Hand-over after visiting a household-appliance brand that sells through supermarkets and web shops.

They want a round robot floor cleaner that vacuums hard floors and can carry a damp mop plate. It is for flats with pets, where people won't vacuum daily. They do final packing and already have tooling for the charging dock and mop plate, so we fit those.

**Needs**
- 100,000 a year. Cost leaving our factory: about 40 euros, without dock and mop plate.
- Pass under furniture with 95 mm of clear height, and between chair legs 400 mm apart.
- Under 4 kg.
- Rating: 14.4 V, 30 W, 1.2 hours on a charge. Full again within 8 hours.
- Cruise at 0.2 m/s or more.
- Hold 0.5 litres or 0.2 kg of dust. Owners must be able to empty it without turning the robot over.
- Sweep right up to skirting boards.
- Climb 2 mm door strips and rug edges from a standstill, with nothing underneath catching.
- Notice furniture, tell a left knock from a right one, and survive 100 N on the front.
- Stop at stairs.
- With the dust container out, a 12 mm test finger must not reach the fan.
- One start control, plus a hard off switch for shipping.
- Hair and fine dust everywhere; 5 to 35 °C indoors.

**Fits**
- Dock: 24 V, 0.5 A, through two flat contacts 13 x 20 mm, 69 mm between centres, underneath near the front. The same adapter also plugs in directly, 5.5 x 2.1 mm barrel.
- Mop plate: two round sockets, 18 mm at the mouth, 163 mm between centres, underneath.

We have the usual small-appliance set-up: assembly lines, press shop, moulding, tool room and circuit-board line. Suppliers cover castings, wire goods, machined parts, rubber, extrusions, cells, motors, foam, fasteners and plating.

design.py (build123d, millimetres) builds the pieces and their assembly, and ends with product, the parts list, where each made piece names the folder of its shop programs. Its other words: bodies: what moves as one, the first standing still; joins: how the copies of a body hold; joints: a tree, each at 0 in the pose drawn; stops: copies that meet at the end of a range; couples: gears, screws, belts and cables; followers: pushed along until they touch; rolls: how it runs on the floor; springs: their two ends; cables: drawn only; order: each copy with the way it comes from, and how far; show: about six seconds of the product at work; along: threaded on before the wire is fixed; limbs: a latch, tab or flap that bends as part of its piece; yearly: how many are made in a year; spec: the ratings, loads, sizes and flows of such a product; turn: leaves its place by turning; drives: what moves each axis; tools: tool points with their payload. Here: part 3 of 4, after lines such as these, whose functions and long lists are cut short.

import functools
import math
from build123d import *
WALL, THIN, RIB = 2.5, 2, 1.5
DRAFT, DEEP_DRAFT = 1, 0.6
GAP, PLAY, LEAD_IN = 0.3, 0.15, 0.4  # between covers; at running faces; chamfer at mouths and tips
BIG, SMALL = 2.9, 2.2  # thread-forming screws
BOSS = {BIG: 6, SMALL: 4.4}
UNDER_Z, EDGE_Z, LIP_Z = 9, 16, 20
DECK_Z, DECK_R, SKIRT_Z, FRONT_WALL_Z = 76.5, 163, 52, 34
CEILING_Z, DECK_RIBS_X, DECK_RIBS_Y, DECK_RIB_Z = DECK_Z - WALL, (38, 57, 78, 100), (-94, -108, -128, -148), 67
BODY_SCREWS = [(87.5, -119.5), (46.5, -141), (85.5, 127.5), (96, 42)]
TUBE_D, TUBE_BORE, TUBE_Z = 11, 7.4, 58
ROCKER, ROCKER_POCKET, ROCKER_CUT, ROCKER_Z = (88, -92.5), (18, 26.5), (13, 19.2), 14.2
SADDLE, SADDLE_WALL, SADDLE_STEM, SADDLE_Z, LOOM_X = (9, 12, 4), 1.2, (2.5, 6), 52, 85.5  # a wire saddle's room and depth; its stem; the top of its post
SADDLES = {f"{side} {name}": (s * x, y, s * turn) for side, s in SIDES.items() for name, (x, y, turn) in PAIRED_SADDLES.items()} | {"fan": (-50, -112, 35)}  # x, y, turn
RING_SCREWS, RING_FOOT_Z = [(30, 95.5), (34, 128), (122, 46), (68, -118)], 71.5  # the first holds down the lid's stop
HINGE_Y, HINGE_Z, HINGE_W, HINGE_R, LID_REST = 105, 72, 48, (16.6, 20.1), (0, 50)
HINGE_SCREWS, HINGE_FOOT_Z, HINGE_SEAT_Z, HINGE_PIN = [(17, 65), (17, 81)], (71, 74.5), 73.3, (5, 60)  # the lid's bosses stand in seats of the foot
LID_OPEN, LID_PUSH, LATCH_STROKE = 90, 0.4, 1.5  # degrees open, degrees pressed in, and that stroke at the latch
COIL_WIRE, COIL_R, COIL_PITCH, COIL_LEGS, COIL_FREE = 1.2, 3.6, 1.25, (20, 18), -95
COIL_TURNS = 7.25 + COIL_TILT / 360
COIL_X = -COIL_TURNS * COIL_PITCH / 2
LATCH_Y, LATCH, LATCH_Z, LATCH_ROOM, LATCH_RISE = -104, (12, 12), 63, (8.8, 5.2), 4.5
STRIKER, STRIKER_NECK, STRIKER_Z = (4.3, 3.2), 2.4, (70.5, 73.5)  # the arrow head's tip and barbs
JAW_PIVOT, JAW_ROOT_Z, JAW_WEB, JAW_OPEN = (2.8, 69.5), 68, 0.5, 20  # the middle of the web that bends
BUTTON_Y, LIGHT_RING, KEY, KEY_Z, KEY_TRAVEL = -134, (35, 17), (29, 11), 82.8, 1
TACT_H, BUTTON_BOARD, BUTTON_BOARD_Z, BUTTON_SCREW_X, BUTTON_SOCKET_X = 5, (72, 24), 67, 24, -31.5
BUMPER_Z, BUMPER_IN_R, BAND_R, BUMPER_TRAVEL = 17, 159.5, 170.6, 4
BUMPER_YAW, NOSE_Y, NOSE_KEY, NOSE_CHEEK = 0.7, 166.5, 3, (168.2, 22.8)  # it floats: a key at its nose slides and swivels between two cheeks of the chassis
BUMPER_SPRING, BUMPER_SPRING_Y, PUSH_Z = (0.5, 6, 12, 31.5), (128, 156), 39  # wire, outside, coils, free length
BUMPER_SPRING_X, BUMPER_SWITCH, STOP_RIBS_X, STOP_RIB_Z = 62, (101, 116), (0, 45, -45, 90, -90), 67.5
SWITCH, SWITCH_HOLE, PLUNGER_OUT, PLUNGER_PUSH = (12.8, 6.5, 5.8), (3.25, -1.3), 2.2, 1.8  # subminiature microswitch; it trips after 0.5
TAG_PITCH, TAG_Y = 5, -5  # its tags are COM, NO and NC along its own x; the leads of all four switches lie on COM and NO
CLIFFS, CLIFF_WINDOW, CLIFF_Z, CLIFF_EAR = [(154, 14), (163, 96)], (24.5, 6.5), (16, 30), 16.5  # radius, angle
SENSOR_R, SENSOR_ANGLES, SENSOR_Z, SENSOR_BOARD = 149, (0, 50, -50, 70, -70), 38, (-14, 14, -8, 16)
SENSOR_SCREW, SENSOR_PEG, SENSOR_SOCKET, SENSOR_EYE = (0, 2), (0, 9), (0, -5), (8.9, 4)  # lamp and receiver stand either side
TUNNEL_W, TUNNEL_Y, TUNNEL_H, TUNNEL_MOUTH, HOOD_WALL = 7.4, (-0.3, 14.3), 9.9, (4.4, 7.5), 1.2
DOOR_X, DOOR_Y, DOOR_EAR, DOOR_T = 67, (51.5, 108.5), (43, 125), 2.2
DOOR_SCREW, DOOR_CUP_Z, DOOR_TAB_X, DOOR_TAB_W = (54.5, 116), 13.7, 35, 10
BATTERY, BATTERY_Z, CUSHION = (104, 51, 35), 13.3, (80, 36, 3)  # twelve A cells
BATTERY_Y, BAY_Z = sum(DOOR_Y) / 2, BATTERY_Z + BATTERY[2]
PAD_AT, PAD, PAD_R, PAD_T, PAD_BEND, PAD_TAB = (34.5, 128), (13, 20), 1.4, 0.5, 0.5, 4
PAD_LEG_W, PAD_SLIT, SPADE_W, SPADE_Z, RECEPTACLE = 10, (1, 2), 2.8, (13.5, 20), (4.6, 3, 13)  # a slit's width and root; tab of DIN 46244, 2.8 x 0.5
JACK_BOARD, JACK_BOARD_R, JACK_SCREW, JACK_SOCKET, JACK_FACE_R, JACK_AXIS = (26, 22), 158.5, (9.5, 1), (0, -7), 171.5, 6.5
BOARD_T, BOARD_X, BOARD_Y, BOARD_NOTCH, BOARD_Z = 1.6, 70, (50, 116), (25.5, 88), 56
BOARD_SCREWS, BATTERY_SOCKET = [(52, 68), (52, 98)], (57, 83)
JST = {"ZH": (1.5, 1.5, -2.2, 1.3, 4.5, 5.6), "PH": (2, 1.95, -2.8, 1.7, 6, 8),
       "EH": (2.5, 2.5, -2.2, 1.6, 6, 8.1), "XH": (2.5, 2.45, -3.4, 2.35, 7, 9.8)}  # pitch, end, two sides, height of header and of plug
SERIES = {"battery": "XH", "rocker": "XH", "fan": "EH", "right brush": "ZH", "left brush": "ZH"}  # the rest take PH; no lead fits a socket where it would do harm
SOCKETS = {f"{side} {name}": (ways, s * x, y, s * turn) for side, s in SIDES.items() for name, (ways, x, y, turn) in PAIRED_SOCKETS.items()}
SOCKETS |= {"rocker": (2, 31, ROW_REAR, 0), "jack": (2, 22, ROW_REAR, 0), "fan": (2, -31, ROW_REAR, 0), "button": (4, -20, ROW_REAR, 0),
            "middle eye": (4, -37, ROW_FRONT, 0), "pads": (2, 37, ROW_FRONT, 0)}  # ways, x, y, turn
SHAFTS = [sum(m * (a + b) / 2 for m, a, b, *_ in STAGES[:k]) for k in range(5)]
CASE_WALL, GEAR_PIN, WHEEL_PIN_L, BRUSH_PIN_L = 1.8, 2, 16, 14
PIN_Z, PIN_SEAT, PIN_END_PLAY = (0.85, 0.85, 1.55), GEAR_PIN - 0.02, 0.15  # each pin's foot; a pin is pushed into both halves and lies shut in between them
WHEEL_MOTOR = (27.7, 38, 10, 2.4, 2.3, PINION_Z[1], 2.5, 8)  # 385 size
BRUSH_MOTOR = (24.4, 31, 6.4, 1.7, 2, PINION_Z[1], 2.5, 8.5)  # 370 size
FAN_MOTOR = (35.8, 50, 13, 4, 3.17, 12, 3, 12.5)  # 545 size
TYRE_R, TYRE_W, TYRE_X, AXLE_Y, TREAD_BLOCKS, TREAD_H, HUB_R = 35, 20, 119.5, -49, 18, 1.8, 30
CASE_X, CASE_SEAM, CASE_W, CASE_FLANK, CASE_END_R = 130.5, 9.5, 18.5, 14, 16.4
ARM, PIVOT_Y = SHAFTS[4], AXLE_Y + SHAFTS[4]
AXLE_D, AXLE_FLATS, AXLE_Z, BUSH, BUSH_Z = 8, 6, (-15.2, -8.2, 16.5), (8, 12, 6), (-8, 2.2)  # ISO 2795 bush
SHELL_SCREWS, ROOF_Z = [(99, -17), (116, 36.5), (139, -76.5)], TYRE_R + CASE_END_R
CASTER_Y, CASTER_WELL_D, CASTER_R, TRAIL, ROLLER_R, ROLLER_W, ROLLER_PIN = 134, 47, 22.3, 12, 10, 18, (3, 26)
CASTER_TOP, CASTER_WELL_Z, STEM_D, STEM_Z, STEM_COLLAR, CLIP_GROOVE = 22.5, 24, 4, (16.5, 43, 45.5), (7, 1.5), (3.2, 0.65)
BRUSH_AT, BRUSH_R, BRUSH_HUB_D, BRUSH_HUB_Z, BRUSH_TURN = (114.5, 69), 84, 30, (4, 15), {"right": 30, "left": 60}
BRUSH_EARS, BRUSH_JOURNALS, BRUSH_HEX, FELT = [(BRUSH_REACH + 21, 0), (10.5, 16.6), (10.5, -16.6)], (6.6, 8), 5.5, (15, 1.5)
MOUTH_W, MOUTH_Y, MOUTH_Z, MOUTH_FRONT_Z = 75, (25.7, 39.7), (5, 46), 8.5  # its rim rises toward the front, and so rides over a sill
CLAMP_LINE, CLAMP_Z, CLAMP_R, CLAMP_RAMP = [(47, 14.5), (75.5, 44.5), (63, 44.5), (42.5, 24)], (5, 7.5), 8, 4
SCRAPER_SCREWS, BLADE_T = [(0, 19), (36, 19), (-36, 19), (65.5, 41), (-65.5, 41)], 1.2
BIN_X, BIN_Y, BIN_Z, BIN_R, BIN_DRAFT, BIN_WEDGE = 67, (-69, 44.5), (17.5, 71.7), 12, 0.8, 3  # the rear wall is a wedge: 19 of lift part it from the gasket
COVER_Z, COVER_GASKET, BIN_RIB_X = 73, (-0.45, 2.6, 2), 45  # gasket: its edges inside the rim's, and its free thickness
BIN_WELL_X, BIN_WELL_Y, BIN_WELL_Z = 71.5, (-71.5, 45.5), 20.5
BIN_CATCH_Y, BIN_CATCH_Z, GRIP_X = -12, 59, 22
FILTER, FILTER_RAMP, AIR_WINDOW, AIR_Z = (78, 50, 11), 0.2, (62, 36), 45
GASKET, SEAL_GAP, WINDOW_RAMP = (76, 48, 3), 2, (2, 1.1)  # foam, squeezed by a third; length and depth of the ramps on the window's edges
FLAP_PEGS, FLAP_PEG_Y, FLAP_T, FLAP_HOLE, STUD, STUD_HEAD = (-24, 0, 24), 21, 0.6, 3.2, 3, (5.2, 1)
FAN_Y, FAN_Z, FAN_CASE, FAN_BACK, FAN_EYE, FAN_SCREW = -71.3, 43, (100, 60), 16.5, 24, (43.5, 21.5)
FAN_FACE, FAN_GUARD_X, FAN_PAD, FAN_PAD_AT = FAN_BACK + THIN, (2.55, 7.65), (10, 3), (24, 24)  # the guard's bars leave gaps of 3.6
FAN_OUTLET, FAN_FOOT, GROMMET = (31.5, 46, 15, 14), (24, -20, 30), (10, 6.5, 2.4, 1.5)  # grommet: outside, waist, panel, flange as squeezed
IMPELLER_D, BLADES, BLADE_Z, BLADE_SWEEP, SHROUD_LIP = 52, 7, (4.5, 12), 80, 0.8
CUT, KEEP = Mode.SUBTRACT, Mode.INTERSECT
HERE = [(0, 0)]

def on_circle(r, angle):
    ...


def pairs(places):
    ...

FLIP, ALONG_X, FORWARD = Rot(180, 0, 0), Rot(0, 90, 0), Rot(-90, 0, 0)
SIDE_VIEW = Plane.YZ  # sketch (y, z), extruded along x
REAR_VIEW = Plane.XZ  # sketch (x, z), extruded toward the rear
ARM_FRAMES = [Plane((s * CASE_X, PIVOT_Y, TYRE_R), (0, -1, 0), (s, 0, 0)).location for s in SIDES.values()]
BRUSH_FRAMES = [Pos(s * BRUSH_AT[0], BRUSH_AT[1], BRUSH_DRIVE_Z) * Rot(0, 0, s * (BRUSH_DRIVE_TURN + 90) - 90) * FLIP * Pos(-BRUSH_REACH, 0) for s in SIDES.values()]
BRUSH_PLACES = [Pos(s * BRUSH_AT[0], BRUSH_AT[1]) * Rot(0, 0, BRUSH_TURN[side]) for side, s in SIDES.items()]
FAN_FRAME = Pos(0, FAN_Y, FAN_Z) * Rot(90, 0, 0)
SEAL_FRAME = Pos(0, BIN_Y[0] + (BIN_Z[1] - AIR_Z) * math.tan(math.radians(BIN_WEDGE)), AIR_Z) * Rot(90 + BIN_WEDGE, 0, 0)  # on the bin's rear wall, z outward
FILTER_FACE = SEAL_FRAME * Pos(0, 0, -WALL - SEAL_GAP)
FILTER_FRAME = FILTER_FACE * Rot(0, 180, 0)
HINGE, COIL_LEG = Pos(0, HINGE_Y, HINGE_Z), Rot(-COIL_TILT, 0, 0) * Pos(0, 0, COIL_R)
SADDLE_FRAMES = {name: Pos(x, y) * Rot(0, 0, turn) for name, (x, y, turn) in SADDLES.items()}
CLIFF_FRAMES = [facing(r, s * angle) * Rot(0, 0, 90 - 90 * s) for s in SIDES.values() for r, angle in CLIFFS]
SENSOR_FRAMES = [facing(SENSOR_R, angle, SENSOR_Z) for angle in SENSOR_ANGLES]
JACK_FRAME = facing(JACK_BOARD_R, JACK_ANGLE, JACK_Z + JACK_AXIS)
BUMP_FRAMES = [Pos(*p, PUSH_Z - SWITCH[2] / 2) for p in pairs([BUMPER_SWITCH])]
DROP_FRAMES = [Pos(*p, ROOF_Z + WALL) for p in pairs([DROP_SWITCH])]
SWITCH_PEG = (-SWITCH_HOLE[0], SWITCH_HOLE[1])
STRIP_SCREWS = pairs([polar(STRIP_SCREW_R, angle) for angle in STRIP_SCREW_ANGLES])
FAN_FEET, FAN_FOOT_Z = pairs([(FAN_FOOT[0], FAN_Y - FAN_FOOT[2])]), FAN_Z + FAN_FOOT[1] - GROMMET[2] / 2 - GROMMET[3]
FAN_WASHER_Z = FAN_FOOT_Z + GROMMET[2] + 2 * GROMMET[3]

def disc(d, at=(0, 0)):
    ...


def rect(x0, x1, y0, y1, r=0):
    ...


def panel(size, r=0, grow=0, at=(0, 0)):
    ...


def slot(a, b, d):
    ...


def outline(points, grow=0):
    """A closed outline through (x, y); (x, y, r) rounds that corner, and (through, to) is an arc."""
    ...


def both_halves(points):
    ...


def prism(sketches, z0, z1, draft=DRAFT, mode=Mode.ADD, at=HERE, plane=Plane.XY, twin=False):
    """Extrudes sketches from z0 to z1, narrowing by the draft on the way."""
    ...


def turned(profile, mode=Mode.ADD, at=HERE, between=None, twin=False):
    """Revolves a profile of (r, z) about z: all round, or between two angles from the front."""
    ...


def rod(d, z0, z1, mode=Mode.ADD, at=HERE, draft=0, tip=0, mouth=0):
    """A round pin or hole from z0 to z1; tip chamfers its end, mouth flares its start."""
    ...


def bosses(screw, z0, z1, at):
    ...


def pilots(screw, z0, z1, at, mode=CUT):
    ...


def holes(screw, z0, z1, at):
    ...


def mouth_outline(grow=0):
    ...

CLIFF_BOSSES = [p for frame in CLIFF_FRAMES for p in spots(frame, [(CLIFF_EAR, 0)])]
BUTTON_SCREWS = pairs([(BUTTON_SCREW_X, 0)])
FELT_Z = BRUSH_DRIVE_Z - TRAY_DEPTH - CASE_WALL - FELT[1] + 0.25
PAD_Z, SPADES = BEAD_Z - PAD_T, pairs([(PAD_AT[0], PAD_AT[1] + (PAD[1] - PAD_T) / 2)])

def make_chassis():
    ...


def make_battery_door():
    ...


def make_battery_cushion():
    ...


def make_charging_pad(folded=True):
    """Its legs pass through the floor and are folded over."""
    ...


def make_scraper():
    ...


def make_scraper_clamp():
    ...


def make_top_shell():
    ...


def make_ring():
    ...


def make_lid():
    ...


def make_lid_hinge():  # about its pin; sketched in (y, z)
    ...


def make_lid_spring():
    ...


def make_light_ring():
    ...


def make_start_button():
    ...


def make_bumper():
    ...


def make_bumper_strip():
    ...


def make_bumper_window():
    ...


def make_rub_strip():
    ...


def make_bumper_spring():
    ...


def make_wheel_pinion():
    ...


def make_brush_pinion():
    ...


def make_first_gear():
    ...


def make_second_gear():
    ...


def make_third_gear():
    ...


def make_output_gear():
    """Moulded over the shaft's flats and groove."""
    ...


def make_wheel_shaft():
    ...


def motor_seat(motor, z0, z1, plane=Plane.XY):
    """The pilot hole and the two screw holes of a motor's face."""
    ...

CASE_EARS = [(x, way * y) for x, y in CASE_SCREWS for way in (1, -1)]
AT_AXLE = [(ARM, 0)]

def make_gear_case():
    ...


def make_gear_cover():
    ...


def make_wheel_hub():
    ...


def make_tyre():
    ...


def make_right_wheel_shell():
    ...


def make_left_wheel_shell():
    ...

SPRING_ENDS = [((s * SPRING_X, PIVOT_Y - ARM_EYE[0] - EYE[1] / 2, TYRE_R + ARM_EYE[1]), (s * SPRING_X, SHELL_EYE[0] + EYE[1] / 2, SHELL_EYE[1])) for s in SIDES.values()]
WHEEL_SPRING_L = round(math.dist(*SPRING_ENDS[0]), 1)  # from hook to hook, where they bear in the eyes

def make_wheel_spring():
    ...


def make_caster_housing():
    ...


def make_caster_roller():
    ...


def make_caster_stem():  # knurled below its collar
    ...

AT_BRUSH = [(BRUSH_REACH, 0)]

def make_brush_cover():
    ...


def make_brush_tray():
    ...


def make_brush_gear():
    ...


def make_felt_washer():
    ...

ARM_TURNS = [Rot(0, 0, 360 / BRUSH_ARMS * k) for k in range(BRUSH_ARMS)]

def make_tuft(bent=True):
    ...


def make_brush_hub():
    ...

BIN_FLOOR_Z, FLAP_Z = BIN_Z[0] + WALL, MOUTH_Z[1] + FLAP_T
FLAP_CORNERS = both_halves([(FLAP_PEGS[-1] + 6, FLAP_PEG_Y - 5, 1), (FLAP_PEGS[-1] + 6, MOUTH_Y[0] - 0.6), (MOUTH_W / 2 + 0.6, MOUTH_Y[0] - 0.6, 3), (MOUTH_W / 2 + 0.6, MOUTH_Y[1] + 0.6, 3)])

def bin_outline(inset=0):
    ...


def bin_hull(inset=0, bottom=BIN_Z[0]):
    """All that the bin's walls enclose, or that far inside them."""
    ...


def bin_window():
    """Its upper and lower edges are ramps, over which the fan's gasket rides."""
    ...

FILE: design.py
def make_bin():
    with BuildPart() as guides:  # they hold the filter against the rear wall
        x, y = FILTER[0] / 2 + PLAY, (FILTER_FRAME * Pos(0, -FILTER[1] / 2, FILTER[2] + FILTER_RAMP)).position.Y
        guide = [(x, BIN_Y[0]), (x + 2.1, BIN_Y[0]), (x + 2.1, y + 2.1), (x - 3, y + 2.1), (x - 3, y), (x, y)]
        prism(outline(guide), BIN_FLOOR_Z - 0.5, BIN_CATCH_Z, DEEP_DRAFT, twin=True)
        add(bin_hull(1), mode=KEEP)
    with BuildPart() as tub:
        add(bin_hull())
        prism(panel((2, 14), at=(BIN_X, BIN_CATCH_Y)), BIN_Z[1], BIN_CATCH_Z, DEEP_DRAFT, twin=True)
        # Two ribs bear the push of the fan's gasket against the well
        prism(rect(BIN_RIB_X - RIB, BIN_RIB_X + RIB, BIN_Y[1] - THIN, BIN_WELL_Y[1] - 0.1), BIN_Z[1], BIN_WELL_Z, DEEP_DRAFT, twin=True)
        add(bin_hull(WALL, BIN_FLOOR_Z), mode=CUT)
        add(guides.part)
        add(bin_window(), mode=CUT)
        prism(mouth_outline(0.1), BIN_Z[0], BIN_FLOOR_Z, 0, CUT)
    return tub.part


def make_bin_cover():
    z0, z1, lip = COVER_Z, COVER_Z + THIN, COVER_Z - 3.5
    with BuildPart() as cover:
        prism(bin_outline(), z0, z1, 0)
        prism(bin_outline(WALL + PLAY), z0, lip, 3)
        prism(bin_outline(WALL + PLAY + RIB), z0, lip, -3, CUT)
        grip = rect(GRIP_X - 13, GRIP_X + 13, BIN_CATCH_Y - 22, BIN_CATCH_Y + 22, 10)
        prism(grip, z0, z0 - 18, 3, twin=True)
        prism(rect(GRIP_X - 11, GRIP_X + 11, BIN_CATCH_Y - 20, BIN_CATCH_Y + 20, 8), z1, z0 - 16, 3, CUT, twin=True)
        x, hook = BIN_X + 1 + PLAY, BIN_CATCH_Z - 0.1
        prism(rect(BIN_X - 1, x + 1.7, BIN_CATCH_Y - 7, BIN_CATCH_Y + 7), z1, z0, 0, twin=True)
        prism(rect(x, x + 1.7, BIN_CATCH_Y - 7, BIN_CATCH_Y + 7), z0, hook - 2.5, DEEP_DRAFT, twin=True)
        prism(outline([(x + 0.5, hook), (x - 0.8, hook), (x - 0.8, hook - 0.5), (x + 0.2, hook - 2.5), (x + 0.5, hook - 2.5)]), -BIN_CATCH_Y - 3, -BIN_CATCH_Y + 3, 0, plane=REAR_VIEW, twin=True)
        prism(rect(x - 2.2, x + 0.15, BIN_CATCH_Y - 3.2, BIN_CATCH_Y + 3.2), hook, z1, -DEEP_DRAFT, CUT, twin=True)
    return cover.part


def make_cover_gasket():
    outer, inner, thick = COVER_GASKET
    with BuildPart() as gasket:
        prism(bin_outline(outer), 0, thick, 0)
        prism(bin_outline(inner), 0, thick, 0, CUT)
    return gasket.part


def mouth_slope():
    (y0, y1), z0 = MOUTH_Y, MOUTH_Z[0]
    with BuildPart() as slope:
        prism(outline([(y0 + 1.5, z0), (y1, MOUTH_FRONT_Z), (y1, z0)]), -MOUTH_W / 2, MOUTH_W / 2, 0, plane=SIDE_VIEW)
    return slope.part


def make_suction_mouth(staked=True):
    (z0, z1), (head, high), studs = MOUTH_Z, STUD_HEAD, [(x, FLAP_PEG_Y) for x in FLAP_PEGS]
    with BuildPart() as mouth:
        prism(mouth_outline(), BIN_FLOOR_Z, z0, DEEP_DRAFT)
        prism(mouth_outline(1), BIN_FLOOR_Z, z1, -DEEP_DRAFT)  # the chimney in the bin, and the ledge for the flap
        prism(rect(FLAP_PEGS[0] - 6, FLAP_PEGS[-1] + 6, FLAP_PEG_Y - 4, MOUTH_Y[0], 1), z1, z1 - THIN, 0)
        prism(mouth_outline(-1.5), BIN_FLOOR_Z + 1.5, z0, DEEP_DRAFT, CUT)
        prism(mouth_outline(-0.9), BIN_FLOOR_Z + 1.5, z1, -DEEP_DRAFT, CUT)
        add(mouth_slope(), mode=CUT)
        if staked:  # the studs are headed over the flap with a hot tool
            rod(STUD, z1, FLAP_Z, at=studs)
            rod(head, FLAP_Z, FLAP_Z + high, at=studs)
        else:
            rod(STUD, z1, FLAP_Z + high * (head / STUD) ** 2, at=studs, draft=DEEP_DRAFT)
    return mouth.part


def make_flap():
    with BuildPart() as flap:
        prism(outline(FLAP_CORNERS), MOUTH_Z[1], FLAP_Z, 0)
        rod(FLAP_HOLE, MOUTH_Z[1], FLAP_Z, CUT, [(x, FLAP_PEG_Y) for x in FLAP_PEGS])
    return flap.part


def make_filter_frame():  # z runs forward from its sealing face
    with BuildPart() as frame:
        prism(panel(FILTER, 2), FILTER[2], 0, DEEP_DRAFT)
        prism(rect(-12, 12, FILTER[1] / 2 - 1, FILTER[1] / 2 + 2, 0.8), FILTER[2], FILTER[2] - THIN, 0)
        # Two ramps fill the draft between the bin's wall and its guides, so that the gasket is squeezed evenly
        end, slope = FILTER[1] / 2 - 2, math.tan(math.radians(BIN_WEDGE + DEEP_DRAFT))
        ramp = [(-end, FILTER[2]), *((y, FILTER[2] + FILTER_RAMP + (y + FILTER[1] / 2) * slope) for y in (-end, end)), (end, FILTER[2])]
        prism(outline(ramp), FILTER[0] / 2 - 1.8, FILTER[0] / 2, 0, plane=SIDE_VIEW, twin=True)
        prism(panel(FILTER, 0.6, -1.8), FILTER[2], RIB, DEEP_DRAFT, CUT)
        prism([rect(1, AIR_WINDOW[0] / 2, -AIR_WINDOW[1] / 2, AIR_WINDOW[1] / 2, 3)], 0, RIB, 0, CUT, twin=True)
    return frame.part


def make_filter():
    w, h, pleats = FILTER[0] - 4, FILTER[1] - 4, 12
    fold = [(w * (k / (2 * pleats) - 0.5), (8 if k % 2 else 0)) for k in range(2 * pleats + 1)]
    with BuildPart() as paper:
        prism(outline([*fold, *((x, z + 1.2) for x, z in fold[::-1])]), -h / 2, h / 2, 0, plane=REAR_VIEW)
    return paper.part


def make_air_gasket():
    with BuildPart() as gasket:
        prism(panel(GASKET, 5), 0, GASKET[2], 0)
        prism(panel(AIR_WINDOW, 4), 0, GASKET[2], 0, CUT)
    return gasket.part


# Fan; z runs rearward from its intake face

FAN_SCREWS = [(s * FAN_SCREW[0], t * FAN_SCREW[1]) for s in (1, -1) for t in (1, -1)]


def make_fan_cover():
    middle = (0, AIR_Z - FAN_Z)
    with BuildPart() as seat:  # the gasket's seat leans as the bin's wall does
        prism(panel(GASKET, 5, GAP, middle), 0, -4)
        prism(panel(AIR_WINDOW, 4, -GAP, middle), 0, -4, -DRAFT, CUT)
        prism(panel(FAN_CASE), SEAL_GAP, -4, 0, CUT, [FAN_FRAME.inverse() * SEAL_FRAME])
    with BuildPart() as cover:
        prism(panel(FAN_CASE, 8), 0, THIN, 0)
        add(seat.part)
        prism(panel((AIR_WINDOW[0], WALL), 1, at=(0, middle[1] - (GASKET[1] + AIR_WINDOW[1]) / 4)), THIN, -0.7, mode=CUT)
        rod(FAN_EYE + 3, THIN, BLADE_Z[0] - 0.5)
        turned([(0, 0), (FAN_EYE / 2 + 1.5, 0), ((FAN_EYE / 2 + 0.45, 0.45), (FAN_EYE / 2, 1.5)), (FAN_EYE / 2, BLADE_Z[0]), (0, BLADE_Z[0])], CUT)
        prism([panel((RIB, FAN_EYE + 4), at=(x, 0)) for x in FAN_GUARD_X], THIN, 0, twin=True)  # keeps fingers out while the bin is away
        prism(panel((FAN_EYE + 4, RIB)), THIN, 0)  # stiffens the bars
        for way in (1, -1):
            prism(panel((RIB, 24), at=(way * (FAN_CASE[0] / 2 - THIN - 0.9), 0)), THIN, THIN + 2, 3)
        holes(SMALL, 0, THIN, FAN_SCREWS)
    return cover.part


def make_fan_casing():
    (x0, x1, high, long), (foot_x, foot_y, foot_z) = FAN_OUTLET, FAN_FOOT
    with BuildPart() as casing:
        prism(panel(FAN_CASE, 8), THIN, FAN_FACE)
        prism(rect(x0 - 1.8, x1 + 1.8, -high - 1.8, high + 1.8, 4), FAN_FACE, FAN_FACE + long, twin=True)
        prism(panel((13, GROMMET[2] + 0.2), at=(foot_x, foot_y)), FAN_FACE, foot_z + 5, DEEP_DRAFT, twin=True)
        prism(panel(FAN_CASE, 6, -THIN), THIN, FAN_BACK, DRAFT, CUT)
        prism(rect(x0, x1, -high, high, 2.5), FAN_BACK, FAN_FACE + long, DRAFT, CUT, twin=True)
        prism(slot((foot_x, foot_z), (foot_x, foot_z + 8), GROMMET[1]), -foot_y - 3, -foot_y + 3, 0, CUT, plane=REAR_VIEW, twin=True)
        tongue = slot(on_circle(IMPELLER_D / 2 + 2.5, 0.9), (FAN_SCREW[0] - 14, FAN_CASE[1] / 2 - 1.6), RIB)
        prism(tongue, FAN_BACK + 0.5, THIN, DEEP_DRAFT, at=[Rot(0, 0, 0), Rot(0, 0, 180)])
        bosses(SMALL, FAN_BACK + 0.5, THIN, FAN_SCREWS)
        pilots(SMALL, THIN, THIN + 9, FAN_SCREWS)
        motor_seat(FAN_MOTOR, FAN_BACK, FAN_FACE)
    return casing.part


def make_impeller():
    """It turns counter-clockwise about z, so the blades sweep backward."""
    (z0, z1), tip, eye, sweep = BLADE_Z, IMPELLER_D / 2 - 0.3, FAN_EYE / 2 + 0.5, math.radians(BLADE_SWEEP)
    middle, lap, nose = (eye + tip) / 2 - 0.8, 0.19, 9
    blade = outline([on_circle(eye, 0), (on_circle(middle, sweep * 0.53), on_circle(tip, sweep)), on_circle(tip - 1.45, sweep + 0.02),
                     (on_circle(middle - 1.5, sweep * 0.53 + 0.03), on_circle(eye - 1.3, lap / 3))])
    with BuildPart() as impeller:
        turned([(0, nose), (3.4, nose), ((4.2, z1 - 1.2), (6, z1)), (IMPELLER_D / 2 - 0.1, z1), (IMPELLER_D / 2, z1 + RIB), (0, z1 + RIB)])
        prism(blade.mirror(Plane.XZ), z1, z0, 1.5, at=[Rot(0, 0, 360 / BLADES * k) for k in range(BLADES)])
        rod(FAN_MOTOR[4] - 0.05, z1 + RIB, nose, CUT, mouth=0.3)
    return impeller.part


def make_impeller_shroud():
    z, eye, tips = BLADE_Z[0], FAN_EYE / 2 + 2.2, IMPELLER_D / 2 - 0.4
    with BuildPart() as shroud:
        turned([(eye, z), (tips, z), (tips + 0.2, z + SHROUD_LIP), (tips + 1.2, z + SHROUD_LIP), (tips + 1.2, z - 1.2), (eye + 1.2, z - 1.2), (eye + 1.2, THIN + 0.5), (eye, THIN + 0.5)])
    return shroud.part


# Boards, bare

def bare_board(sketch, drills):
    with BuildPart() as board:
        prism(sketch, 0, BOARD_T, 0)
        prism([disc(d, p) for d, places in drills for p in places], 0, BOARD_T, 0, CUT)
    return board.part


MAIN_CORNERS = both_halves([(BOARD_X, BOARD_Y[0], 2), (BOARD_X, BOARD_Y[1], 2), (BOARD_NOTCH[0], BOARD_Y[1], 2), (*BOARD_NOTCH, 2)])
JACK_LEGS = [(0, -0.7), (0, 5.3), (4.7, 2.3)]
BOARD_DRILLS = {"main": [(2.4, pairs(BOARD_SCREWS))], "button": [(2.4, BUTTON_SCREWS)], "sensor": [(2.4, [SENSOR_SCREW]), (2.2, [SENSOR_PEG])], "jack": [(2.4, pairs([JACK_SCREW]))]}


def make_main_board():
    return bare_board(outline(MAIN_CORNERS), BOARD_DRILLS["main"])


def make_button_board():
    return bare_board(panel(BUTTON_BOARD, 2), BOARD_DRILLS["button"])


def make_sensor_board():
    return bare_board(rect(*SENSOR_BOARD, 2), BOARD_DRILLS["sensor"])


def make_jack_board():
    return bare_board(panel(JACK_BOARD, 2), [*BOARD_DRILLS["jack"], (1.6, JACK_LEGS)])


def tunnels(grow=0):
    return [rect(x - TUNNEL_W / 2 - grow, x + TUNNEL_W / 2 + grow, TUNNEL_Y[0] - grow, TUNNEL_Y[1] + grow) for x, _ in pairs([SENSOR_EYE])]


def tunnel_mouths():
    return [rect(x - TUNNEL_MOUTH[0] / 2, x + TUNNEL_MOUTH[0] / 2, TUNNEL_Y[1] - 1, TUNNEL_Y[1] + 3) for x, _ in pairs([SENSOR_EYE])]


def make_sensor_hood():
    """Lamp and receiver each look out of a black tunnel, whose floor is the board: no ray that the window reflects passes both mouths"""
    with BuildPart() as hood:
        prism(tunnels(HOOD_WALL), 0, TUNNEL_H + HOOD_WALL)
        prism(rect(-SENSOR_EYE[0], SENSOR_EYE[0], TUNNEL_Y[0] - 1, TUNNEL_Y[1]), 0, RIB, 0)
        prism(tunnels(), 0, TUNNEL_H, mode=CUT)
        prism(tunnel_mouths(), 0, TUNNEL_MOUTH[1], mode=CUT)
        holes(SMALL, 0, RIB, [SENSOR_SCREW])
        rod(2.2, 0, RIB, CUT, [SENSOR_PEG], mouth=0.3)
    return hood.part


# Bought parts

def pan_screw(d, length, head, high, point):
    with BuildPart() as screw:
        turned([(0, -length), (d / 2 - point[0], -length), (d / 2, point[1] - length), (d / 2, 0), (head / 2, 0), (head / 2, high * 0.55), (head / 3.2, high), (0, high)])
        prism([panel((head / 2, head / 8)), panel((head / 8, head / 2))], high, high * 0.45, 0, CUT)
    return screw.part


def tapping_screw(d, length):
    return pan_screw(d, length, 1.9 * d, 0.83 * d, (0.4 * d, 0.8 * d))


def machine_screw(d, length):
    return pan_screw(d, length, *{2.5: (5, 2.1), 3: (5.6, 2.4)}[d], (0.12 * d, 0.12 * d))


def dowel(d, length):
    with BuildPart() as pin:
        turned([(0, 0), (0.4 * d, 0), (d / 2, d / 10), (d / 2, length - d / 10), (0.4 * d, length), (0, length)])
    return pin.part


def knurl(d, z0, z1):  # straight; its crests stand 0.1 proud and cut into the plastic, but are drawn at the shaft's size
    prism(outline([(d / 2 - 0.07, 0), (d / 2 + 0.1, -0.17), (d / 2 + 0.1, 0.17)]), z0, z1, 0, CUT, [Rot(0, 0, 30 * k) for k in range(12)])


def roller_pin():
    d, length = ROLLER_PIN
    with BuildPart() as pin:
        add(dowel(d, length))
        knurl(d, length - 3.5, length)
    return pin.part


def sleeve(bore, outside, length):
    with BuildPart() as ring:
        rod(outside, 0, length)
        rod(bore, 0, length, CUT)
    return ring.part


def e_clip():
    with BuildPart() as clip:
        add(sleeve(3.2, 7, 0.6))
        prism(outline([(0, -1.35), (1, -1.35), (4, -1.9), (4, 1.9), (1, 1.35), (0, 1.35)]), 0, 0.6, 0, CUT)
    return clip.part


def motor_can(motor, encoder=False):
    """The face lies at z = 0 and the shaft points to +z."""
    d, length, boss, boss_h, shaft, _, screw, screw_r = motor
    with BuildPart() as can:
        turned([(0, boss_h), (boss / 2, boss_h), (boss / 2, 0), (d / 2, 0, 1), (d / 2, -length, 0.6), (boss / 2, -length), (boss / 2, -length - 1.8), (0, -length - 1.8)])
        if encoder:  # the Hall board on the terminals
            rod(d - 1, -length, -length - 1.6)
        prism(panel((2.5, 0.5), at=(d / 2 - 3, 0)), -length, -length - 2.5, 0, twin=True)
        rod(d - 3, -4, 4 - length, CUT)
        rod(shaft + 0.06, boss_h, -length - 2, CUT)
        rod(screw, 0, -4, CUT, [(0, screw_r), (0, -screw_r)])
    return can.part


def motor_rotor(motor, encoder=False):
    d, length, _, boss_h, shaft, reach, *_ = motor
    with BuildPart() as rotor:
        rod(shaft, -length - (5.5 if encoder else 1.5), reach, tip=0.2)
        knurl(shaft, boss_h + 0.5, reach)
        rod(d - 4, -4.15, 4.15 - length)
        if encoder:  # magnet disc
            rod(13, -length - 2.6, -length - 5.5)
    return rotor.part


def microswitch():
    with BuildPart() as switch:
        prism(panel(SWITCH), 0, SWITCH[2], 0)
        prism([panel((0.9, 2.5), at=(x, -SWITCH[1] / 2 - 1.25)) for x in (-TAG_PITCH, 0, TAG_PITCH)], SWITCH[2] / 2 - 0.2, SWITCH[2] / 2 + 0.2, 0)
        rod(2.3, 0, SWITCH[2], CUT, [SWITCH_HOLE, SWITCH_PEG])
        prism(disc(2.1, (0, SWITCH[2] / 2)), -SWITCH[1] / 2, PLUNGER_OUT - 0.4, 0, CUT, plane=REAR_VIEW)
    return switch.part


def plunger():
    with BuildPart() as pin:
        prism(disc(2, (0, SWITCH[2] / 2)), -SWITCH[1] / 2 - PLUNGER_OUT, -0.4, 0, plane=REAR_VIEW)
    return pin.part


def tactile_switch():
    with BuildPart() as switch:
        prism(panel((6, 6)), 0, 3.5, 0)
        rod(3.6, 3.5, 1.5 - KEY_TRAVEL, CUT)
    return switch.part


def tactile_stem():
    with BuildPart() as stem:
        rod(3.5, 1.5, TACT_H)
    return stem.part


def rocker_switch():
    """The panel's face lies at z = 0."""
    with BuildPart() as switch:
        prism(panel((21, 15), 1), 0, 2, 0)
        prism(panel((19, 12.7)), 0, -11, 0)
        prism(panel((0.8, 4.8), at=(3.5, 0)), -11, -17, 0, twin=True)
        prism(outline([(-8.3, 2), (8.3, 2), (8.3, 5), (0, 3.1), (-8.3, 3.1)]), -5, 5, 0, plane=REAR_VIEW)
        prism(outline([(9.5, -THIN - 0.05), (10.1, -THIN - 0.05), (9.5, -7)]), -2, 2, 0, plane=REAR_VIEW, twin=True)
    return switch.part


def barrel_jack():
    """It stands on its board, with its mouth at y = 0."""
    with BuildPart() as jack:
        prism(rect(-4.5, 4.5, -3.5, 0), 0, 11, 0)
        prism([rect(-4.5, 4.5, 0, JACK_AXIS), disc(8.6, (0, JACK_AXIS))], 3.5, 14, 0, plane=REAR_VIEW)
        prism(disc(6.3, (0, JACK_AXIS)), 0, 11, 0, CUT, plane=REAR_VIEW)
        prism(disc(2, (0, JACK_AXIS)), 2, 11, 0, plane=REAR_VIEW)
    return jack.part


def socket(series, ways):
    pitch, end, y0, y1, high, _ = JST[series]
    w = (ways - 1) * pitch / 2 + end
    with BuildPart() as header:
        prism(rect(-w, w, y0, y1), 0, high, 0)
        prism([rect(0.6 - w, w - 0.6, y0 + 0.6, y1 - 0.6), rect(-0.6, 0.6, y1 - 0.7, y1)], high, 1.5, 0, CUT)
    return header.part


def plug(series, ways):
    pitch, end, y0, y1, high, top = JST[series]
    w = (ways - 1) * pitch / 2 + end
    with BuildPart() as housing:
        prism([rect(0.59 - w, w - 0.59, y0 + 0.59, y1 - 0.59), rect(-0.5, 0.5, y1 - 0.7, y1)], 1.5, high, 0)
        prism(rect(-w, w, y0 + 0.2, y1), high, top, 0)
    return housing.part


def cliff_sensor():
    z0, z1 = CLIFF_Z
    with BuildPart() as sensor:
        prism(panel(CLIFF_WINDOW, 0.8, -0.4), z0, z1, 0)
        prism(slot((1 - CLIFF_WINDOW[0] / 2, 0), (CLIFF_EAR, 0), CLIFF_WINDOW[1] - 0.8), z1, z1 + THIN, 0)
        prism(rect(1.2, 10, -2, 2, 1.5), z0, z0 + 0.6, 0, CUT, twin=True)
        holes(SMALL, z1, z1 + THIN, [(CLIFF_EAR, 0)])
    return sensor.part


def battery_pack():
    with BuildPart() as pack:
        prism(panel(BATTERY[1:], 8, at=(0, BATTERY[2] / 2)), -BATTERY[0] / 2, BATTERY[0] / 2, 0, plane=SIDE_VIEW)
    return pack.part


def latch_body():
    with BuildPart() as latch:
        prism(panel(LATCH), LATCH_Z, DECK_Z - 1, 0)
        prism(panel(LATCH, grow=1.1), DECK_Z - 1, DECK_Z, 0)
        prism(outline([(LATCH[0] / 2, CEILING_Z - 0.05), (LATCH[0] / 2 + 0.6, CEILING_Z - 0.05), (LATCH[0] / 2, CEILING_Z - 5)]), -2, 2, 0, plane=REAR_VIEW, twin=True)
        prism(panel(LATCH_ROOM), DECK_Z, LATCH_Z + 1.3, 0, CUT)
    return latch.part


def latch_slider():
    """The striker pushes it along; its spring and heart cam lie inside the unit."""
    with BuildPart() as slider:
        prism(panel(LATCH_ROOM, grow=-0.05), LATCH_Z + 3, JAW_ROOT_Z, 0)
        prism(panel((STRIKER_NECK, LATCH_ROOM[1] - 0.1)), JAW_ROOT_Z, STRIKER_Z[0], 0)
    return slider.part


def latch_jaw():
    """It stands on the slider by a thin web. The body holds its heel in; it springs open as the slider lifts it out."""
    (x, z), barb, heel, hook, half = JAW_PIVOT, STRIKER_Z[1], LATCH_ROOM[0] / 2, STRIKER_NECK / 2 + 0.1, LATCH_ROOM[1] / 2 - 0.2
    a, b = x - JAW_WEB / 2, x + JAW_WEB / 2
    finger = [(a, JAW_ROOT_Z), (b, JAW_ROOT_Z), (b, z + 1.5), (heel, barb + 0.8), (heel, barb + 1.8), (x - 0.4, barb + 1.8), (hook, barb + 0.5), (hook, barb), (x - 0.5, barb), (a, z + 1.5)]
    with BuildPart() as jaw:
        prism(outline(finger), -half, half, 0, plane=REAR_VIEW)
    return jaw.part


def wire_saddle():
    """It stands on its post at z = 0; the leads are pressed in between its two fingers."""
    (wide, high, deep), (stem, long) = SADDLE, SADDLE_STEM
    middle = (0, high / 2 + SADDLE_WALL)
    with BuildPart() as saddle:
        prism(panel((wide, high), 2, SADDLE_WALL, middle), -deep / 2, deep / 2, 0, plane=REAR_VIEW)
        prism([panel((wide, high), 0.8, at=middle), panel((0.6, high), at=(0, high))], -deep, deep, 0, CUT, plane=REAR_VIEW)
        rod(stem + 0.09, 0, -long, tip=LEAD_IN)  # its barbs stand 0.3 proud and fold over in the hole, but are drawn as a tight plain stem
    return saddle.part


def receptacle():
    with BuildPart() as sleeve_on_tab:
        prism(panel(RECEPTACLE, 0.8), 0, RECEPTACLE[2], 0)
        prism(panel((SPADE_W, PAD_T), grow=-0.01), 0, SPADE_Z[1] - SPADE_Z[0] + 0.5, 0, CUT)
    return sleeve_on_tab.part


def rubber_pad():
    d, high = FAN_PAD
    with BuildPart() as pad:
        turned([(0, 0), (d / 2, 0), (d * 0.42, -high), (0, -high)])
    return pad.part


def grommet():
    (outside, waist, sheet, flange), bore = GROMMET, BOSS[SMALL] / 2
    with BuildPart() as rubber:
        turned([(bore, 0), (outside / 2, 0), (outside / 2, flange), (waist / 2, flange), (waist / 2, flange + sheet), (outside / 2, flange + sheet), (outside / 2, 2 * flange + sheet), (bore, 2 * flange + sheet)])
    return rubber.part


# Where the small parts stand

def copies(piece, places):
    return [place * piece for place in places]


def on(frames, places=HERE, z=0, turn=Location()):
    return [frame * Pos(*p, z) * turn for frame in frames for p in places]


def between(a, b, length):
    way = (Vector(b) - Vector(a)).normalized()
    return Plane((Vector(a) + Vector(b)) / 2 - way * length / 2, z_dir=way).location


BODY = [Location()]
CASTER, BUTTON = Pos(0, CASTER_Y), Pos(0, BUTTON_Y)
BUTTON_FRAME = BUTTON * Pos(0, 0, BUTTON_BOARD_Z - BOARD_T)
FAN_MOTOR_FRAME = FAN_FRAME * Pos(0, 0, FAN_FACE) * FLIP
GEAR_PLACES = [(x, 0) for x in SHAFTS[1:4]]
PIN_PLACES = [Pos(*p, z) for p, z in zip(GEAR_PLACES, PIN_Z)]
PLUGS = {name: (ways, Pos(x, y, BOARD_Z + BOARD_T) * Rot(0, 0, turn), "Main board-1") for name, (ways, x, y, turn) in SOCKETS.items()}
PLUGS["battery"] = (3, Pos(*BATTERY_SOCKET, BOARD_Z) * Rot(0, 0, 90) * FLIP, "Main board-1")
PLUGS["button board"] = (4, BUTTON_FRAME * Pos(BUTTON_SOCKET_X, 0) * Rot(0, 0, 90) * FLIP, "Button board-1")
PLUGS["jack board"] = (2, JACK_FRAME * Pos(*JACK_SOCKET, BOARD_T), "Jack board-1")
PLUGS |= {f"sensor board {k}": (4, frame * Pos(*SENSOR_SOCKET, BOARD_T), f"Sensor board-{k}") for k, frame in enumerate(SENSOR_FRAMES, 1)}
PLUG_KINDS = {name: (SERIES.get(name, "PH"), ways) for name, (ways, *_) in PLUGS.items()}


def connectors(part, *kind):
    return copies(part(*kind), [PLUGS[name][1] for name in PLUGS if PLUG_KINDS[name] == kind])


def motor_screws(motor):
    return [(0, motor[7]), (0, -motor[7])]


if __name__ == "__main__":
    assembly = Compound(children=[
        Location() * make_chassis(),  # Chassis-1
        Location() * make_top_shell(),  # Top shell-1
        Location() * make_ring(),  # Ring-1
        *copies(tapping_screw(BIG, 13), on(BODY, pairs(BODY_SCREWS), TUBE_Z - WALL, FLIP)),  # Body screw
        *copies(tapping_screw(BIG, 9.5), on(BODY, pairs(RING_SCREWS), RING_FOOT_Z - THIN, FLIP)),  # Ring screw
        Location() * make_lid(),  # Lid-1
        HINGE * make_lid_hinge(),  # Lid hinge-1
        *copies(tapping_screw(SMALL, 6.5), on(BODY, pairs(HINGE_SCREWS), HINGE_FOOT_Z[0] + 0.15, FLIP)),  # Hinge screw
        HINGE * Pos(-HINGE_PIN[1] / 2, 0) * ALONG_X * dowel(*HINGE_PIN),  # Hinge pin-1
        HINGE * Pos(COIL_X, 0) * make_lid_spring(),  # Lid spring-1
        Pos(0, LATCH_Y) * latch_body(),  # Latch-1
        Pos(0, LATCH_Y) * latch_slider(),  # Latch slider-1

        *copies(latch_jaw(), [Pos(0, LATCH_Y) * Rot(0, 0, turn) for turn in (0, 180)]),  # Latch jaw
        BUTTON * make_light_ring(),  # Light ring-1
        BUTTON * make_start_button(),  # Start button-1
        BUTTON_FRAME * make_button_board(),  # Button board-1
        BUTTON * Pos(0, 0, BUTTON_BOARD_Z) * tactile_switch(),  # Start switch-1
        BUTTON * Pos(0, 0, BUTTON_BOARD_Z) * tactile_stem(),  # Start switch stem-1
        *copies(tapping_screw(SMALL, 6.5), on([BUTTON_FRAME], BUTTON_SCREWS, BOARD_T)),  # Button board screw

        Location() * make_bumper(),  # Bumper-1
        Location() * make_bumper_window(),  # Bumper window-1
        Location() * make_rub_strip(),  # Rub strip-1
        Location() * make_bumper_strip(),  # Bumper strip-1
        *copies(tapping_screw(SMALL, 6.5), on(BODY, STRIP_SCREWS, BUMPER_Z, FLIP)),  # Strip screw
        *copies(make_bumper_spring(), on(BODY, pairs([(BUMPER_SPRING_X, BUMPER_SPRING_Y[0])]), PUSH_Z, FORWARD)),  # Bumper spring
        *copies(microswitch(), BUMP_FRAMES + DROP_FRAMES),  # Microswitch
        *copies(plunger(), BUMP_FRAMES + DROP_FRAMES),  # Microswitch plunger
        *copies(tapping_screw(SMALL, 13), on(BUMP_FRAMES + DROP_FRAMES, [SWITCH_HOLE], SWITCH[2])),  # Switch screw

        Location() * make_right_wheel_shell(),  # Right wheel shell-1
        Location() * make_left_wheel_shell(),  # Left wheel shell-1
        *copies(tapping_screw(BIG, 9.5), on(BODY, pairs(SHELL_SCREWS), TYRE_R + WALL)),  # Shell screw
        *copies(make_wheel_spring(), [between(*ends, WHEEL_SPRING_L) for ends in SPRING_ENDS]),  # Wheel spring
        *copies(make_gear_case(), ARM_FRAMES),  # Gear case
        *copies(make_gear_cover(), ARM_FRAMES),  # Gear cover
        *copies(tapping_screw(SMALL, 9.5), on(ARM_FRAMES, CASE_EARS, CASE_SEAM + 2.5)),  # Case screw
        *copies(motor_can(WHEEL_MOTOR, True), ARM_FRAMES),  # Wheel motor
        *copies(motor_rotor(WHEEL_MOTOR, True), ARM_FRAMES),  # Wheel motor rotor
        *copies(machine_screw(2.5, 5), on(ARM_FRAMES, motor_screws(WHEEL_MOTOR), CASE_WALL) + on(BRUSH_FRAMES, motor_screws(BRUSH_MOTOR), CASE_WALL)),  # Motor screw
        *copies(make_wheel_pinion(), ARM_FRAMES),  # Wheel pinion
        *copies(dowel(GEAR_PIN, WHEEL_PIN_L), [frame * p for frame in ARM_FRAMES for p in PIN_PLACES]),  # Wheel gear pin
        *copies(make_first_gear(), on(ARM_FRAMES + BRUSH_FRAMES, GEAR_PLACES[:1])),  # First gear
        *copies(make_second_gear(), on(ARM_FRAMES + BRUSH_FRAMES, GEAR_PLACES[1:2])),  # Second gear
        *copies(make_third_gear(), on(ARM_FRAMES, GEAR_PLACES[2:])),  # Third gear
        *copies(make_output_gear(), on(ARM_FRAMES, AT_AXLE)),  # Output gear
        *copies(make_wheel_shaft(), on(ARM_FRAMES, AT_AXLE)),  # Wheel shaft
        *copies(sleeve(BUSH[0] + 0.04, *BUSH[1:]), [frame * Pos(ARM, 0, z) for frame in ARM_FRAMES for z in BUSH_Z]),  # Bush
        *copies(make_wheel_hub(), on(ARM_FRAMES, AT_AXLE)),  # Wheel hub
        *copies(make_tyre(), on(ARM_FRAMES, AT_AXLE)),  # Tyre
        *copies(machine_screw(3, 8), on(ARM_FRAMES, AT_AXLE, AXLE_Z[0] - THIN, FLIP)),  # Axle screw

        CASTER * make_caster_housing(),  # Caster housing-1
        CASTER * make_caster_stem(),  # Caster stem-1
        CASTER * Pos(0, 0, STEM_Z[1]) * e_clip(),  # Caster clip-1
        CASTER * Pos(0, -TRAIL, ROLLER_R) * ALONG_X * make_caster_roller(),  # Caster roller-1
        CASTER * Pos(-ROLLER_PIN[1] / 2, -TRAIL, ROLLER_R) * ALONG_X * roller_pin(),  # Roller pin-1

        *copies(make_brush_cover(), BRUSH_FRAMES),  # Brush drive cover
        *copies(make_brush_tray(), BRUSH_FRAMES),  # Brush drive tray
        *copies(tapping_screw(BIG, 13), on(BRUSH_FRAMES, BRUSH_EARS, 0, FLIP)),  # Brush drive screw
        *copies(motor_can(BRUSH_MOTOR), BRUSH_FRAMES),  # Brush motor
        *copies(motor_rotor(BRUSH_MOTOR), BRUSH_FRAMES),  # Brush motor rotor
        *copies(make_brush_pinion(), BRUSH_FRAMES),  # Brush pinion
        *copies(dowel(GEAR_PIN, BRUSH_PIN_L), [frame * p for frame in BRUSH_FRAMES for p in PIN_PLACES[:2]]),  # Brush gear pin
        *copies(make_brush_gear(), on(BRUSH_FRAMES, AT_BRUSH)),  # Brush gear
        *copies(make_felt_washer(), on(BODY, pairs([BRUSH_AT]), FELT_Z)),  # Felt washer
        *copies(make_brush_hub(), BRUSH_PLACES),  # Brush hub
        *copies(make_tuft(), [place * turn for place in BRUSH_PLACES for turn in ARM_TURNS]),  # Tuft

        Location() * make_scraper(),  # Scraper-1
        Location() * make_scraper_clamp(),  # Scraper clamp-1
        *copies(tapping_screw(SMALL, 9.5), on(BODY, SCRAPER_SCREWS, CLAMP_Z[0] + 1, FLIP)),  # Scraper screw
        Location() * make_bin(),  # Dust bin-1
        Location() * make_bin_cover(),  # Bin cover-1
        Pos(0, 0, COVER_Z - COVER_GASKET[2]) * make_cover_gasket(),  # Cover gasket-1
        Location() * make_suction_mouth(),  # Suction mouth-1
        Location() * make_flap(),  # Bin flap-1
        FILTER_FRAME * make_filter_frame(),  # Filter frame-1
        FILTER_FRAME * Pos(0, 0, RIB) * make_filter(),  # Filter-1
        *copies(make_air_gasket(), [FILTER_FACE, SEAL_FRAME * Pos(0, 0, SEAL_GAP - GASKET[2])]),  # Air gasket
        FAN_FRAME * make_fan_casing(),  # Fan casing-1
        FAN_FRAME * make_fan_cover(),  # Fan cover-1
        *copies(tapping_screw(SMALL, 6.5), on([FAN_FRAME], FAN_SCREWS, 0, FLIP)),  # Fan cover screw
        FAN_FRAME * make_impeller(),  # Impeller-1
        FAN_FRAME * make_impeller_shroud(),  # Impeller shroud-1
        FAN_MOTOR_FRAME * motor_can(FAN_MOTOR),  # Fan motor-1
        FAN_MOTOR_FRAME * motor_rotor(FAN_MOTOR),  # Fan motor rotor-1
        *copies(machine_screw(3, 5), on([FAN_MOTOR_FRAME], motor_screws(FAN_MOTOR), THIN)),  # Fan motor screw
        *copies(grommet(), on(BODY, FAN_FEET, FAN_FOOT_Z)),  # Fan grommet
        *copies(rubber_pad(), on([FAN_FRAME], pairs([FAN_PAD_AT]), FAN_FACE, FLIP)),  # Fan pad
        *copies(sleeve(3.2, 7, 0.5), on(BODY, FAN_FEET, FAN_WASHER_Z)),  # Fan washer
        *copies(tapping_screw(SMALL, 9.5), on(BODY, FAN_FEET, FAN_WASHER_Z + 0.5)),  # Fan screw

        Pos(0, BATTERY_Y, BATTERY_Z) * battery_pack(),  # Battery pack-1
        Location() * make_battery_door(),  # Battery door-1
        Pos(0, BATTERY_Y, UNDER_Z + DOOR_T) * make_battery_cushion(),  # Battery cushion-1
        *copies(tapping_screw(BIG, 9.5), on(BODY, pairs([DOOR_SCREW]), DOOR_CUP_Z - 1.8, FLIP)),  # Door screw
        *copies(make_charging_pad(), on(BODY, pairs([PAD_AT]), PAD_Z)),  # Charging pad
        *copies(receptacle(), on(BODY, SPADES, SPADE_Z[0])),  # Pad receptacle
        Pos(*ROCKER, ROCKER_Z) * Rot(0, 0, 90) * FLIP * rocker_switch(),  # Rocker switch-1
        JACK_FRAME * make_jack_board(),  # Jack board-1
        JACK_FRAME * Pos(0, JACK_FACE_R - JACK_BOARD_R) * Rot(0, 180, 0) * barrel_jack(),  # Charging jack-1
        *copies(tapping_screw(SMALL, 6.5), on([JACK_FRAME], pairs([JACK_SCREW]), BOARD_T)),  # Jack board screw
        *copies(cliff_sensor(), CLIFF_FRAMES),  # Cliff sensor
        *copies(tapping_screw(SMALL, 6.5), on(BODY, CLIFF_BOSSES, CLIFF_Z[1] + THIN)),  # Cliff sensor screw
        *copies(make_sensor_board(), SENSOR_FRAMES),  # Sensor board
        *copies(make_sensor_hood(), on(SENSOR_FRAMES, z=BOARD_T)),  # Sensor hood
        *copies(tapping_screw(SMALL, 9.5), on(SENSOR_FRAMES, [SENSOR_SCREW], BOARD_T + RIB)),  # Sensor board screw
        Pos(0, 0, BOARD_Z) * make_main_board(),  # Main board-1
        *copies(tapping_screw(SMALL, 6.5), on(BODY, pairs(BOARD_SCREWS), BOARD_Z + BOARD_T)),  # Main board screw
        *copies(wire_saddle(), on(SADDLE_FRAMES.values(), z=SADDLE_Z)),  # Wire saddle
        *connectors(socket, "ZH", 2),  # Socket ZH 2-way
        *connectors(socket, "PH", 2),  # Socket PH 2-way
        *connectors(socket, "PH", 3),  # Socket PH 3-way
        *connectors(socket, "PH", 4),  # Socket PH 4-way
        *connectors(socket, "PH", 5),  # Socket PH 5-way
        *connectors(socket, "EH", 2),  # Socket EH 2-way
        *connectors(socket, "XH", 2),  # Socket XH 2-way
        *connectors(socket, "XH", 3),  # Socket XH 3-way
        *connectors(plug, "ZH", 2),  # Plug ZH 2-way
        *connectors(plug, "PH", 2),  # Plug PH 2-way
        *connectors(plug, "PH", 3),  # Plug PH 3-way
        *connectors(plug, "PH", 4),  # Plug PH 4-way
        *connectors(plug, "PH", 5),  # Plug PH 5-way
        *connectors(plug, "EH", 2),  # Plug EH 2-way
        *connectors(plug, "XH", 2),  # Plug XH 2-way
        *connectors(plug, "XH", 3),  # Plug XH 3-way
    ])


# The product

def some(piece, count, group=1):
    """The names of the first, second, ... set of so many copies."""
    return [f"{piece}-{k + 1}" for k in range(count * (group - 1), count * group)]


def one(k, *pieces):
    return [f"{piece}-{k}" for piece in pieces]


def put(names, way, travel, **more):
    return {"put": [names] if isinstance(names, str) else names, "from": list(way), "travel": travel, **more}


def made(name, material, finish, **more):
    return {name: {"folder": name.lower().replace(" ", "_"), "material": material, "finish": finish, **more}}


def bought(names, what, **more):
    return {name: {"bought": what, **more} for name in ([names] if isinstance(names, str) else names)}


def motor(name, what, size, grams):
    holes_in_face = [{"male": False, "d": size[6], "pitch": {2.5: 0.45, 3: 0.5}[size[6]], "from": [x, y, 0], "to": [x, y, -4]} for x, y in motor_screws(size)]
    return {name: {"bought": what, "finish": "zinc steel", "material": "steel", "grams": grams[0], "threads": holes_in_face},
            f"{name} rotor": {"bought": what, "finish": "steel", "material": "steel", "grams": grams[1]}}


def hinge(name, base, at, axis, **more):
    return {"name": name, "type": "hinge", "on": base, "moves": name, "at": list(at), "axis": list(axis), **more}


def slide(name, at, axis, travel, **more):
    return {"name": name, "type": "slide", "on": "frame", "moves": name, "at": list(at), "axis": list(axis), "range": [0, travel], **more}


def lead(d, colour, corners, start="frame"):
    """A cable along straight runs, with bends of 3.6 diameters between them."""
    corners = [Vector(c) for c in corners]
    ways = [(b - a).normalized() for a, b in zip(corners, corners[1:])]
    through = [(corners[0], ways[0])]
    for corner, a, b in zip(corners[1:], ways, ways[1:]):
        reach = 3.6 * d * math.tan(math.radians(a.get_angle(b)) / 2)
        through += [(corner - a * reach, a), (corner + b * reach, b)]
    through.append((corners[-1], ways[-1]))
    kept = [p for k, p in enumerate(through) if k in (0, len(through) - 1) or min((p[0] - q[0]).length for q in (through[k - 1], through[-1])) > 1.5]
    return {"d": d, "finish": f"{colour} plastic", "through": [[start if k == 0 else "frame", [round(v, 2) for v in p], [round(v, 3) for v in way]] for k, (p, way) in enumerate(kept)]}


LOOM_Z = BOARD_Z + BOARD_T + 14.5  # the cables cross the main board at this height
CORE_COLOURS = {2: ("red", "black"), 3: ("red", "yellow", "black"), 4: ("red", "white", "yellow", "black"), 5: ("orange", "blue", "red", "yellow", "black")}


def at_plug(name, core, rise=None):
    """Where a core leaves its plug, and the corner above it."""
    (series, ways), place = PLUG_KINDS[name], PLUGS[name][1]
    pitch, top = JST[series][0], JST[series][5]
    return [(place * Pos((core - (ways - 1) / 2) * pitch, -0.5, z)).position for z in (top, top + rise if rise else LOOM_Z - place.position.Z)]


def terminals(first, corner, spread):
    """The start of each core on a part, so far apart."""
    return lambda core, ways: [Vector(p) + Vector(spread) * (core - (ways - 1) / 2) for p in (first, corner) if p]


def far_plug(name, rise):
    return lambda core, ways: at_plug(name, core, rise)


def harness(name, d, source, corners, body="frame", rise=None, empty=0):
    """All cores from a source to that plug of the main board, side by side on their way. empty: so many of the plug's first ways have no core."""
    ways, cores = PLUGS[name][0] - empty, []
    for core, colour in enumerate(CORE_COLOURS[ways]):
        path = [*source(core, ways), *map(Vector, corners), *at_plug(name, empty + core, rise)[::-1]]
        last = len(path) - 3
        for k in range(last - len(corners) + 1, last + 1):
            run = path[k + 1] - path[k - 1]
            path[k] += Vector(-run.Y, run.X).normalized() * d * (core - (ways - 1) / 2)
        cores.append(lead(d, colour, path, body))
    return cores


def saddled(lane, *names):
    """The way into the first of these saddles and out of the last; each lead has its own lane, counted from below."""
    z = SADDLE_Z + SADDLE_WALL + 1 + 2 * lane
    return [tuple((SADDLE_FRAMES[name] * Pos(0, y, z)).position) for name, y in ((names[0], -7), (names[-1], 7))]


def battery_lead(core, colour):
    """It lies in a loop beside the pack, long enough to lift the pack out before its plug is pulled."""
    x, y, z = BATTERY_SOCKET[0] + 0.5 + 1.5 * (core - 1), BATTERY_Y, BATTERY_Z + 5.5
    start = (BATTERY[0] / 2, y - 19 - 1.5 * core, BAY_Z - 8)
    corners = [start, (x, *start[1:]), (x, start[1], z), (x, y + 22, z), (x, y + 22, z + 11), *at_plug("battery", core, 16.4)[::-1]]
    return lead(1.4, colour, corners)


def connector(kind, name):
    series, ways = PLUG_KINDS[name]
    return f"{kind} {series} {ways}-way-{[n for n in PLUGS if PLUG_KINDS[n] == (series, ways)].index(name) + 1}"


def on_board(kind, board, leave=()):
    return [connector(kind, name) for name in PLUGS if PLUGS[name][2] == board and name not in leave]


UP, DOWN, AHEAD, BEHIND, ACROSS = (0, 0, 1), (0, 0, -1), (0, 1, 0), (0, -1, 0), (1, 0, 0)
BLACK, GLOSS, WHITE = "#202124 plastic", "#0b0b0c plastic", "white plastic"
bodies = {
    "frame": ["Chassis-1"],
    "lid": ["Lid-1", "Lid hinge-1", *some("Hinge screw", 4)],
    "latch": ["Latch slider-1"],
    "button": ["Start button-1"],
    "start switch": ["Start switch stem-1"],
    "bumper": [*one(1, "Bumper", "Bumper window", "Rub strip", "Bumper strip"), *some("Strip screw", 6)],
    "caster": one(1, "Caster housing", "Caster stem", "Caster clip", "Roller pin"),
    "roller": ["Caster roller-1"],
    "bin": one(1, "Dust bin", "Bin cover", "Cover gasket", "Suction mouth", "Bin flap", "Filter frame", "Filter", "Air gasket"),
    "fan": one(1, "Fan motor rotor", "Impeller", "Impeller shroud"),
}
joints = [
    hinge("lid", "frame", HINGE.position, (-1, 0, 0), range=[-LID_PUSH, LID_OPEN], holds_by=["Latch jaw-1", "Lid-1"]),
    slide("latch", (0, LATCH_Y, STRIKER_Z[0]), UP, LATCH_RISE, holds_by=["Latch-1", "Latch slider-1"]) | {"range": [-LATCH_STROKE, LATCH_RISE]},  # one push locks it, the next lets it rise
    slide("button", (0, BUTTON_Y, KEY_Z), DOWN, KEY_TRAVEL, holds_by=["Start switch stem-1", "Start button-1"]),
    slide("start switch", (0, BUTTON_Y, BUTTON_BOARD_Z + TACT_H), DOWN, KEY_TRAVEL),
    # Struck on a flank, the bumper turns about the far peg: its nose goes half way back, and it yaws
    {"name": "bumper", "type": "turn-slide", "on": "frame", "moves": "bumper", "at": [0, NOSE_Y, LIP_Z], "axis": list(BEHIND), "about": list(UP),
     "range": {"slide": [0, BUMPER_TRAVEL], "turn": [-BUMPER_YAW, BUMPER_YAW]}, "after": {"bumper.slide": BUMPER_TRAVEL / 2}},
    hinge("caster", "frame", (0, CASTER_Y, CASTER_WELL_Z), UP),
    hinge("roller", "caster", (0, CASTER_Y - TRAIL, ROLLER_R), ACROSS),
    slide("bin", (0, BIN_CATCH_Y, AIR_Z), UP, 80, comes_out=True, holds_by="hand", after={"lid": LID_OPEN}),  # weight and gasket keep it down
    hinge("fan", "frame", FAN_FRAME.position, BEHIND),
]
# The welds are ultrasonic, without their energy directors; the window is bonded, foam and rub strip are self-adhesive
# Plugs and receptacles hold by their friction locks and saddles by their barbed stems ("press"), and the charging pads by folded legs ("stake")
joins = [["Latch-1", "Top shell-1", "snap"], ["Rocker switch-1", "Chassis-1", "snap"], ["Bumper window-1", "Bumper-1", "glue"], ["Rub strip-1", "Bumper-1", "glue"],
         ["Caster stem-1", "Caster housing-1", "press"], ["Roller pin-1", "Caster housing-1", "press"], ["Impeller-1", "Fan motor rotor-1", "press"],
         ["Impeller shroud-1", "Impeller-1", "weld"], ["Air gasket-1", "Filter frame-1", "glue"], ["Air gasket-2", "Fan cover-1", "glue"], ["Filter-1", "Filter frame-1", "glue"],
         ["Suction mouth-1", "Dust bin-1", "weld"], ["Suction mouth-1", "Bin flap-1", "stake"], ["Bin cover-1", "Dust bin-1", "snap"], ["Battery cushion-1", "Battery door-1", "glue"],
         ["Cover gasket-1", "Bin cover-1", "glue"], ["Charging jack-1", "Jack board-1", "solder"], ["Start switch-1", "Button board-1", "solder"],
         *([c, "Chassis-1", "press"] for c in some("Wire saddle", len(SADDLES))),
         *([connector("Socket", name), board, "solder"] for name, (*_, board) in PLUGS.items()), *([connector("Plug", name), connector("Socket", name), "press"] for name in PLUGS)]
stops = [{"joint": "lid", "at": LID_OPEN, "between": ["Lid hinge-1", "Ring-1"]}, {"joint": "button", "at": KEY_TRAVEL, "between": ["Start button-1", "Top shell-1"]},
         {"joint": "lid", "at": -LID_PUSH, "between": ["Lid-1", "Latch-1"]},
         {"joint": "bumper.slide", "at": 0, "between": ["Bumper strip-1", "Chassis-1"]}, {"joint": "bumper.slide", "at": BUMPER_TRAVEL, "between": ["Bumper-1", "Chassis-1"]}]
springs = [{"copy": "Lid spring-1", "from": ["frame", list((HINGE * COIL_LEG * Pos(COIL_X, COIL_LEGS[0])).position)],
            "to": ["lid", [COIL_X + COIL_TURNS * COIL_PITCH, HINGE_Y - COIL_R, HINGE_Z - COIL_LEGS[1]]]}]
drives = [{"joint": "fan", "by": ["Fan motor-1", "Fan motor rotor-1"], "rated": 0.008, "peak": 0.015, "speed": 84000}]  # the peak is that of its current limit, 2 A
followers = [{"joint": "start switch", "between": ["Start switch stem-1", "Start button-1"], "toward": -1}, {"joint": "latch", "between": ["Latch slider-1", "Lid-1"], "toward": 1}]
couples, drive_groups, side_leads = [], [], []
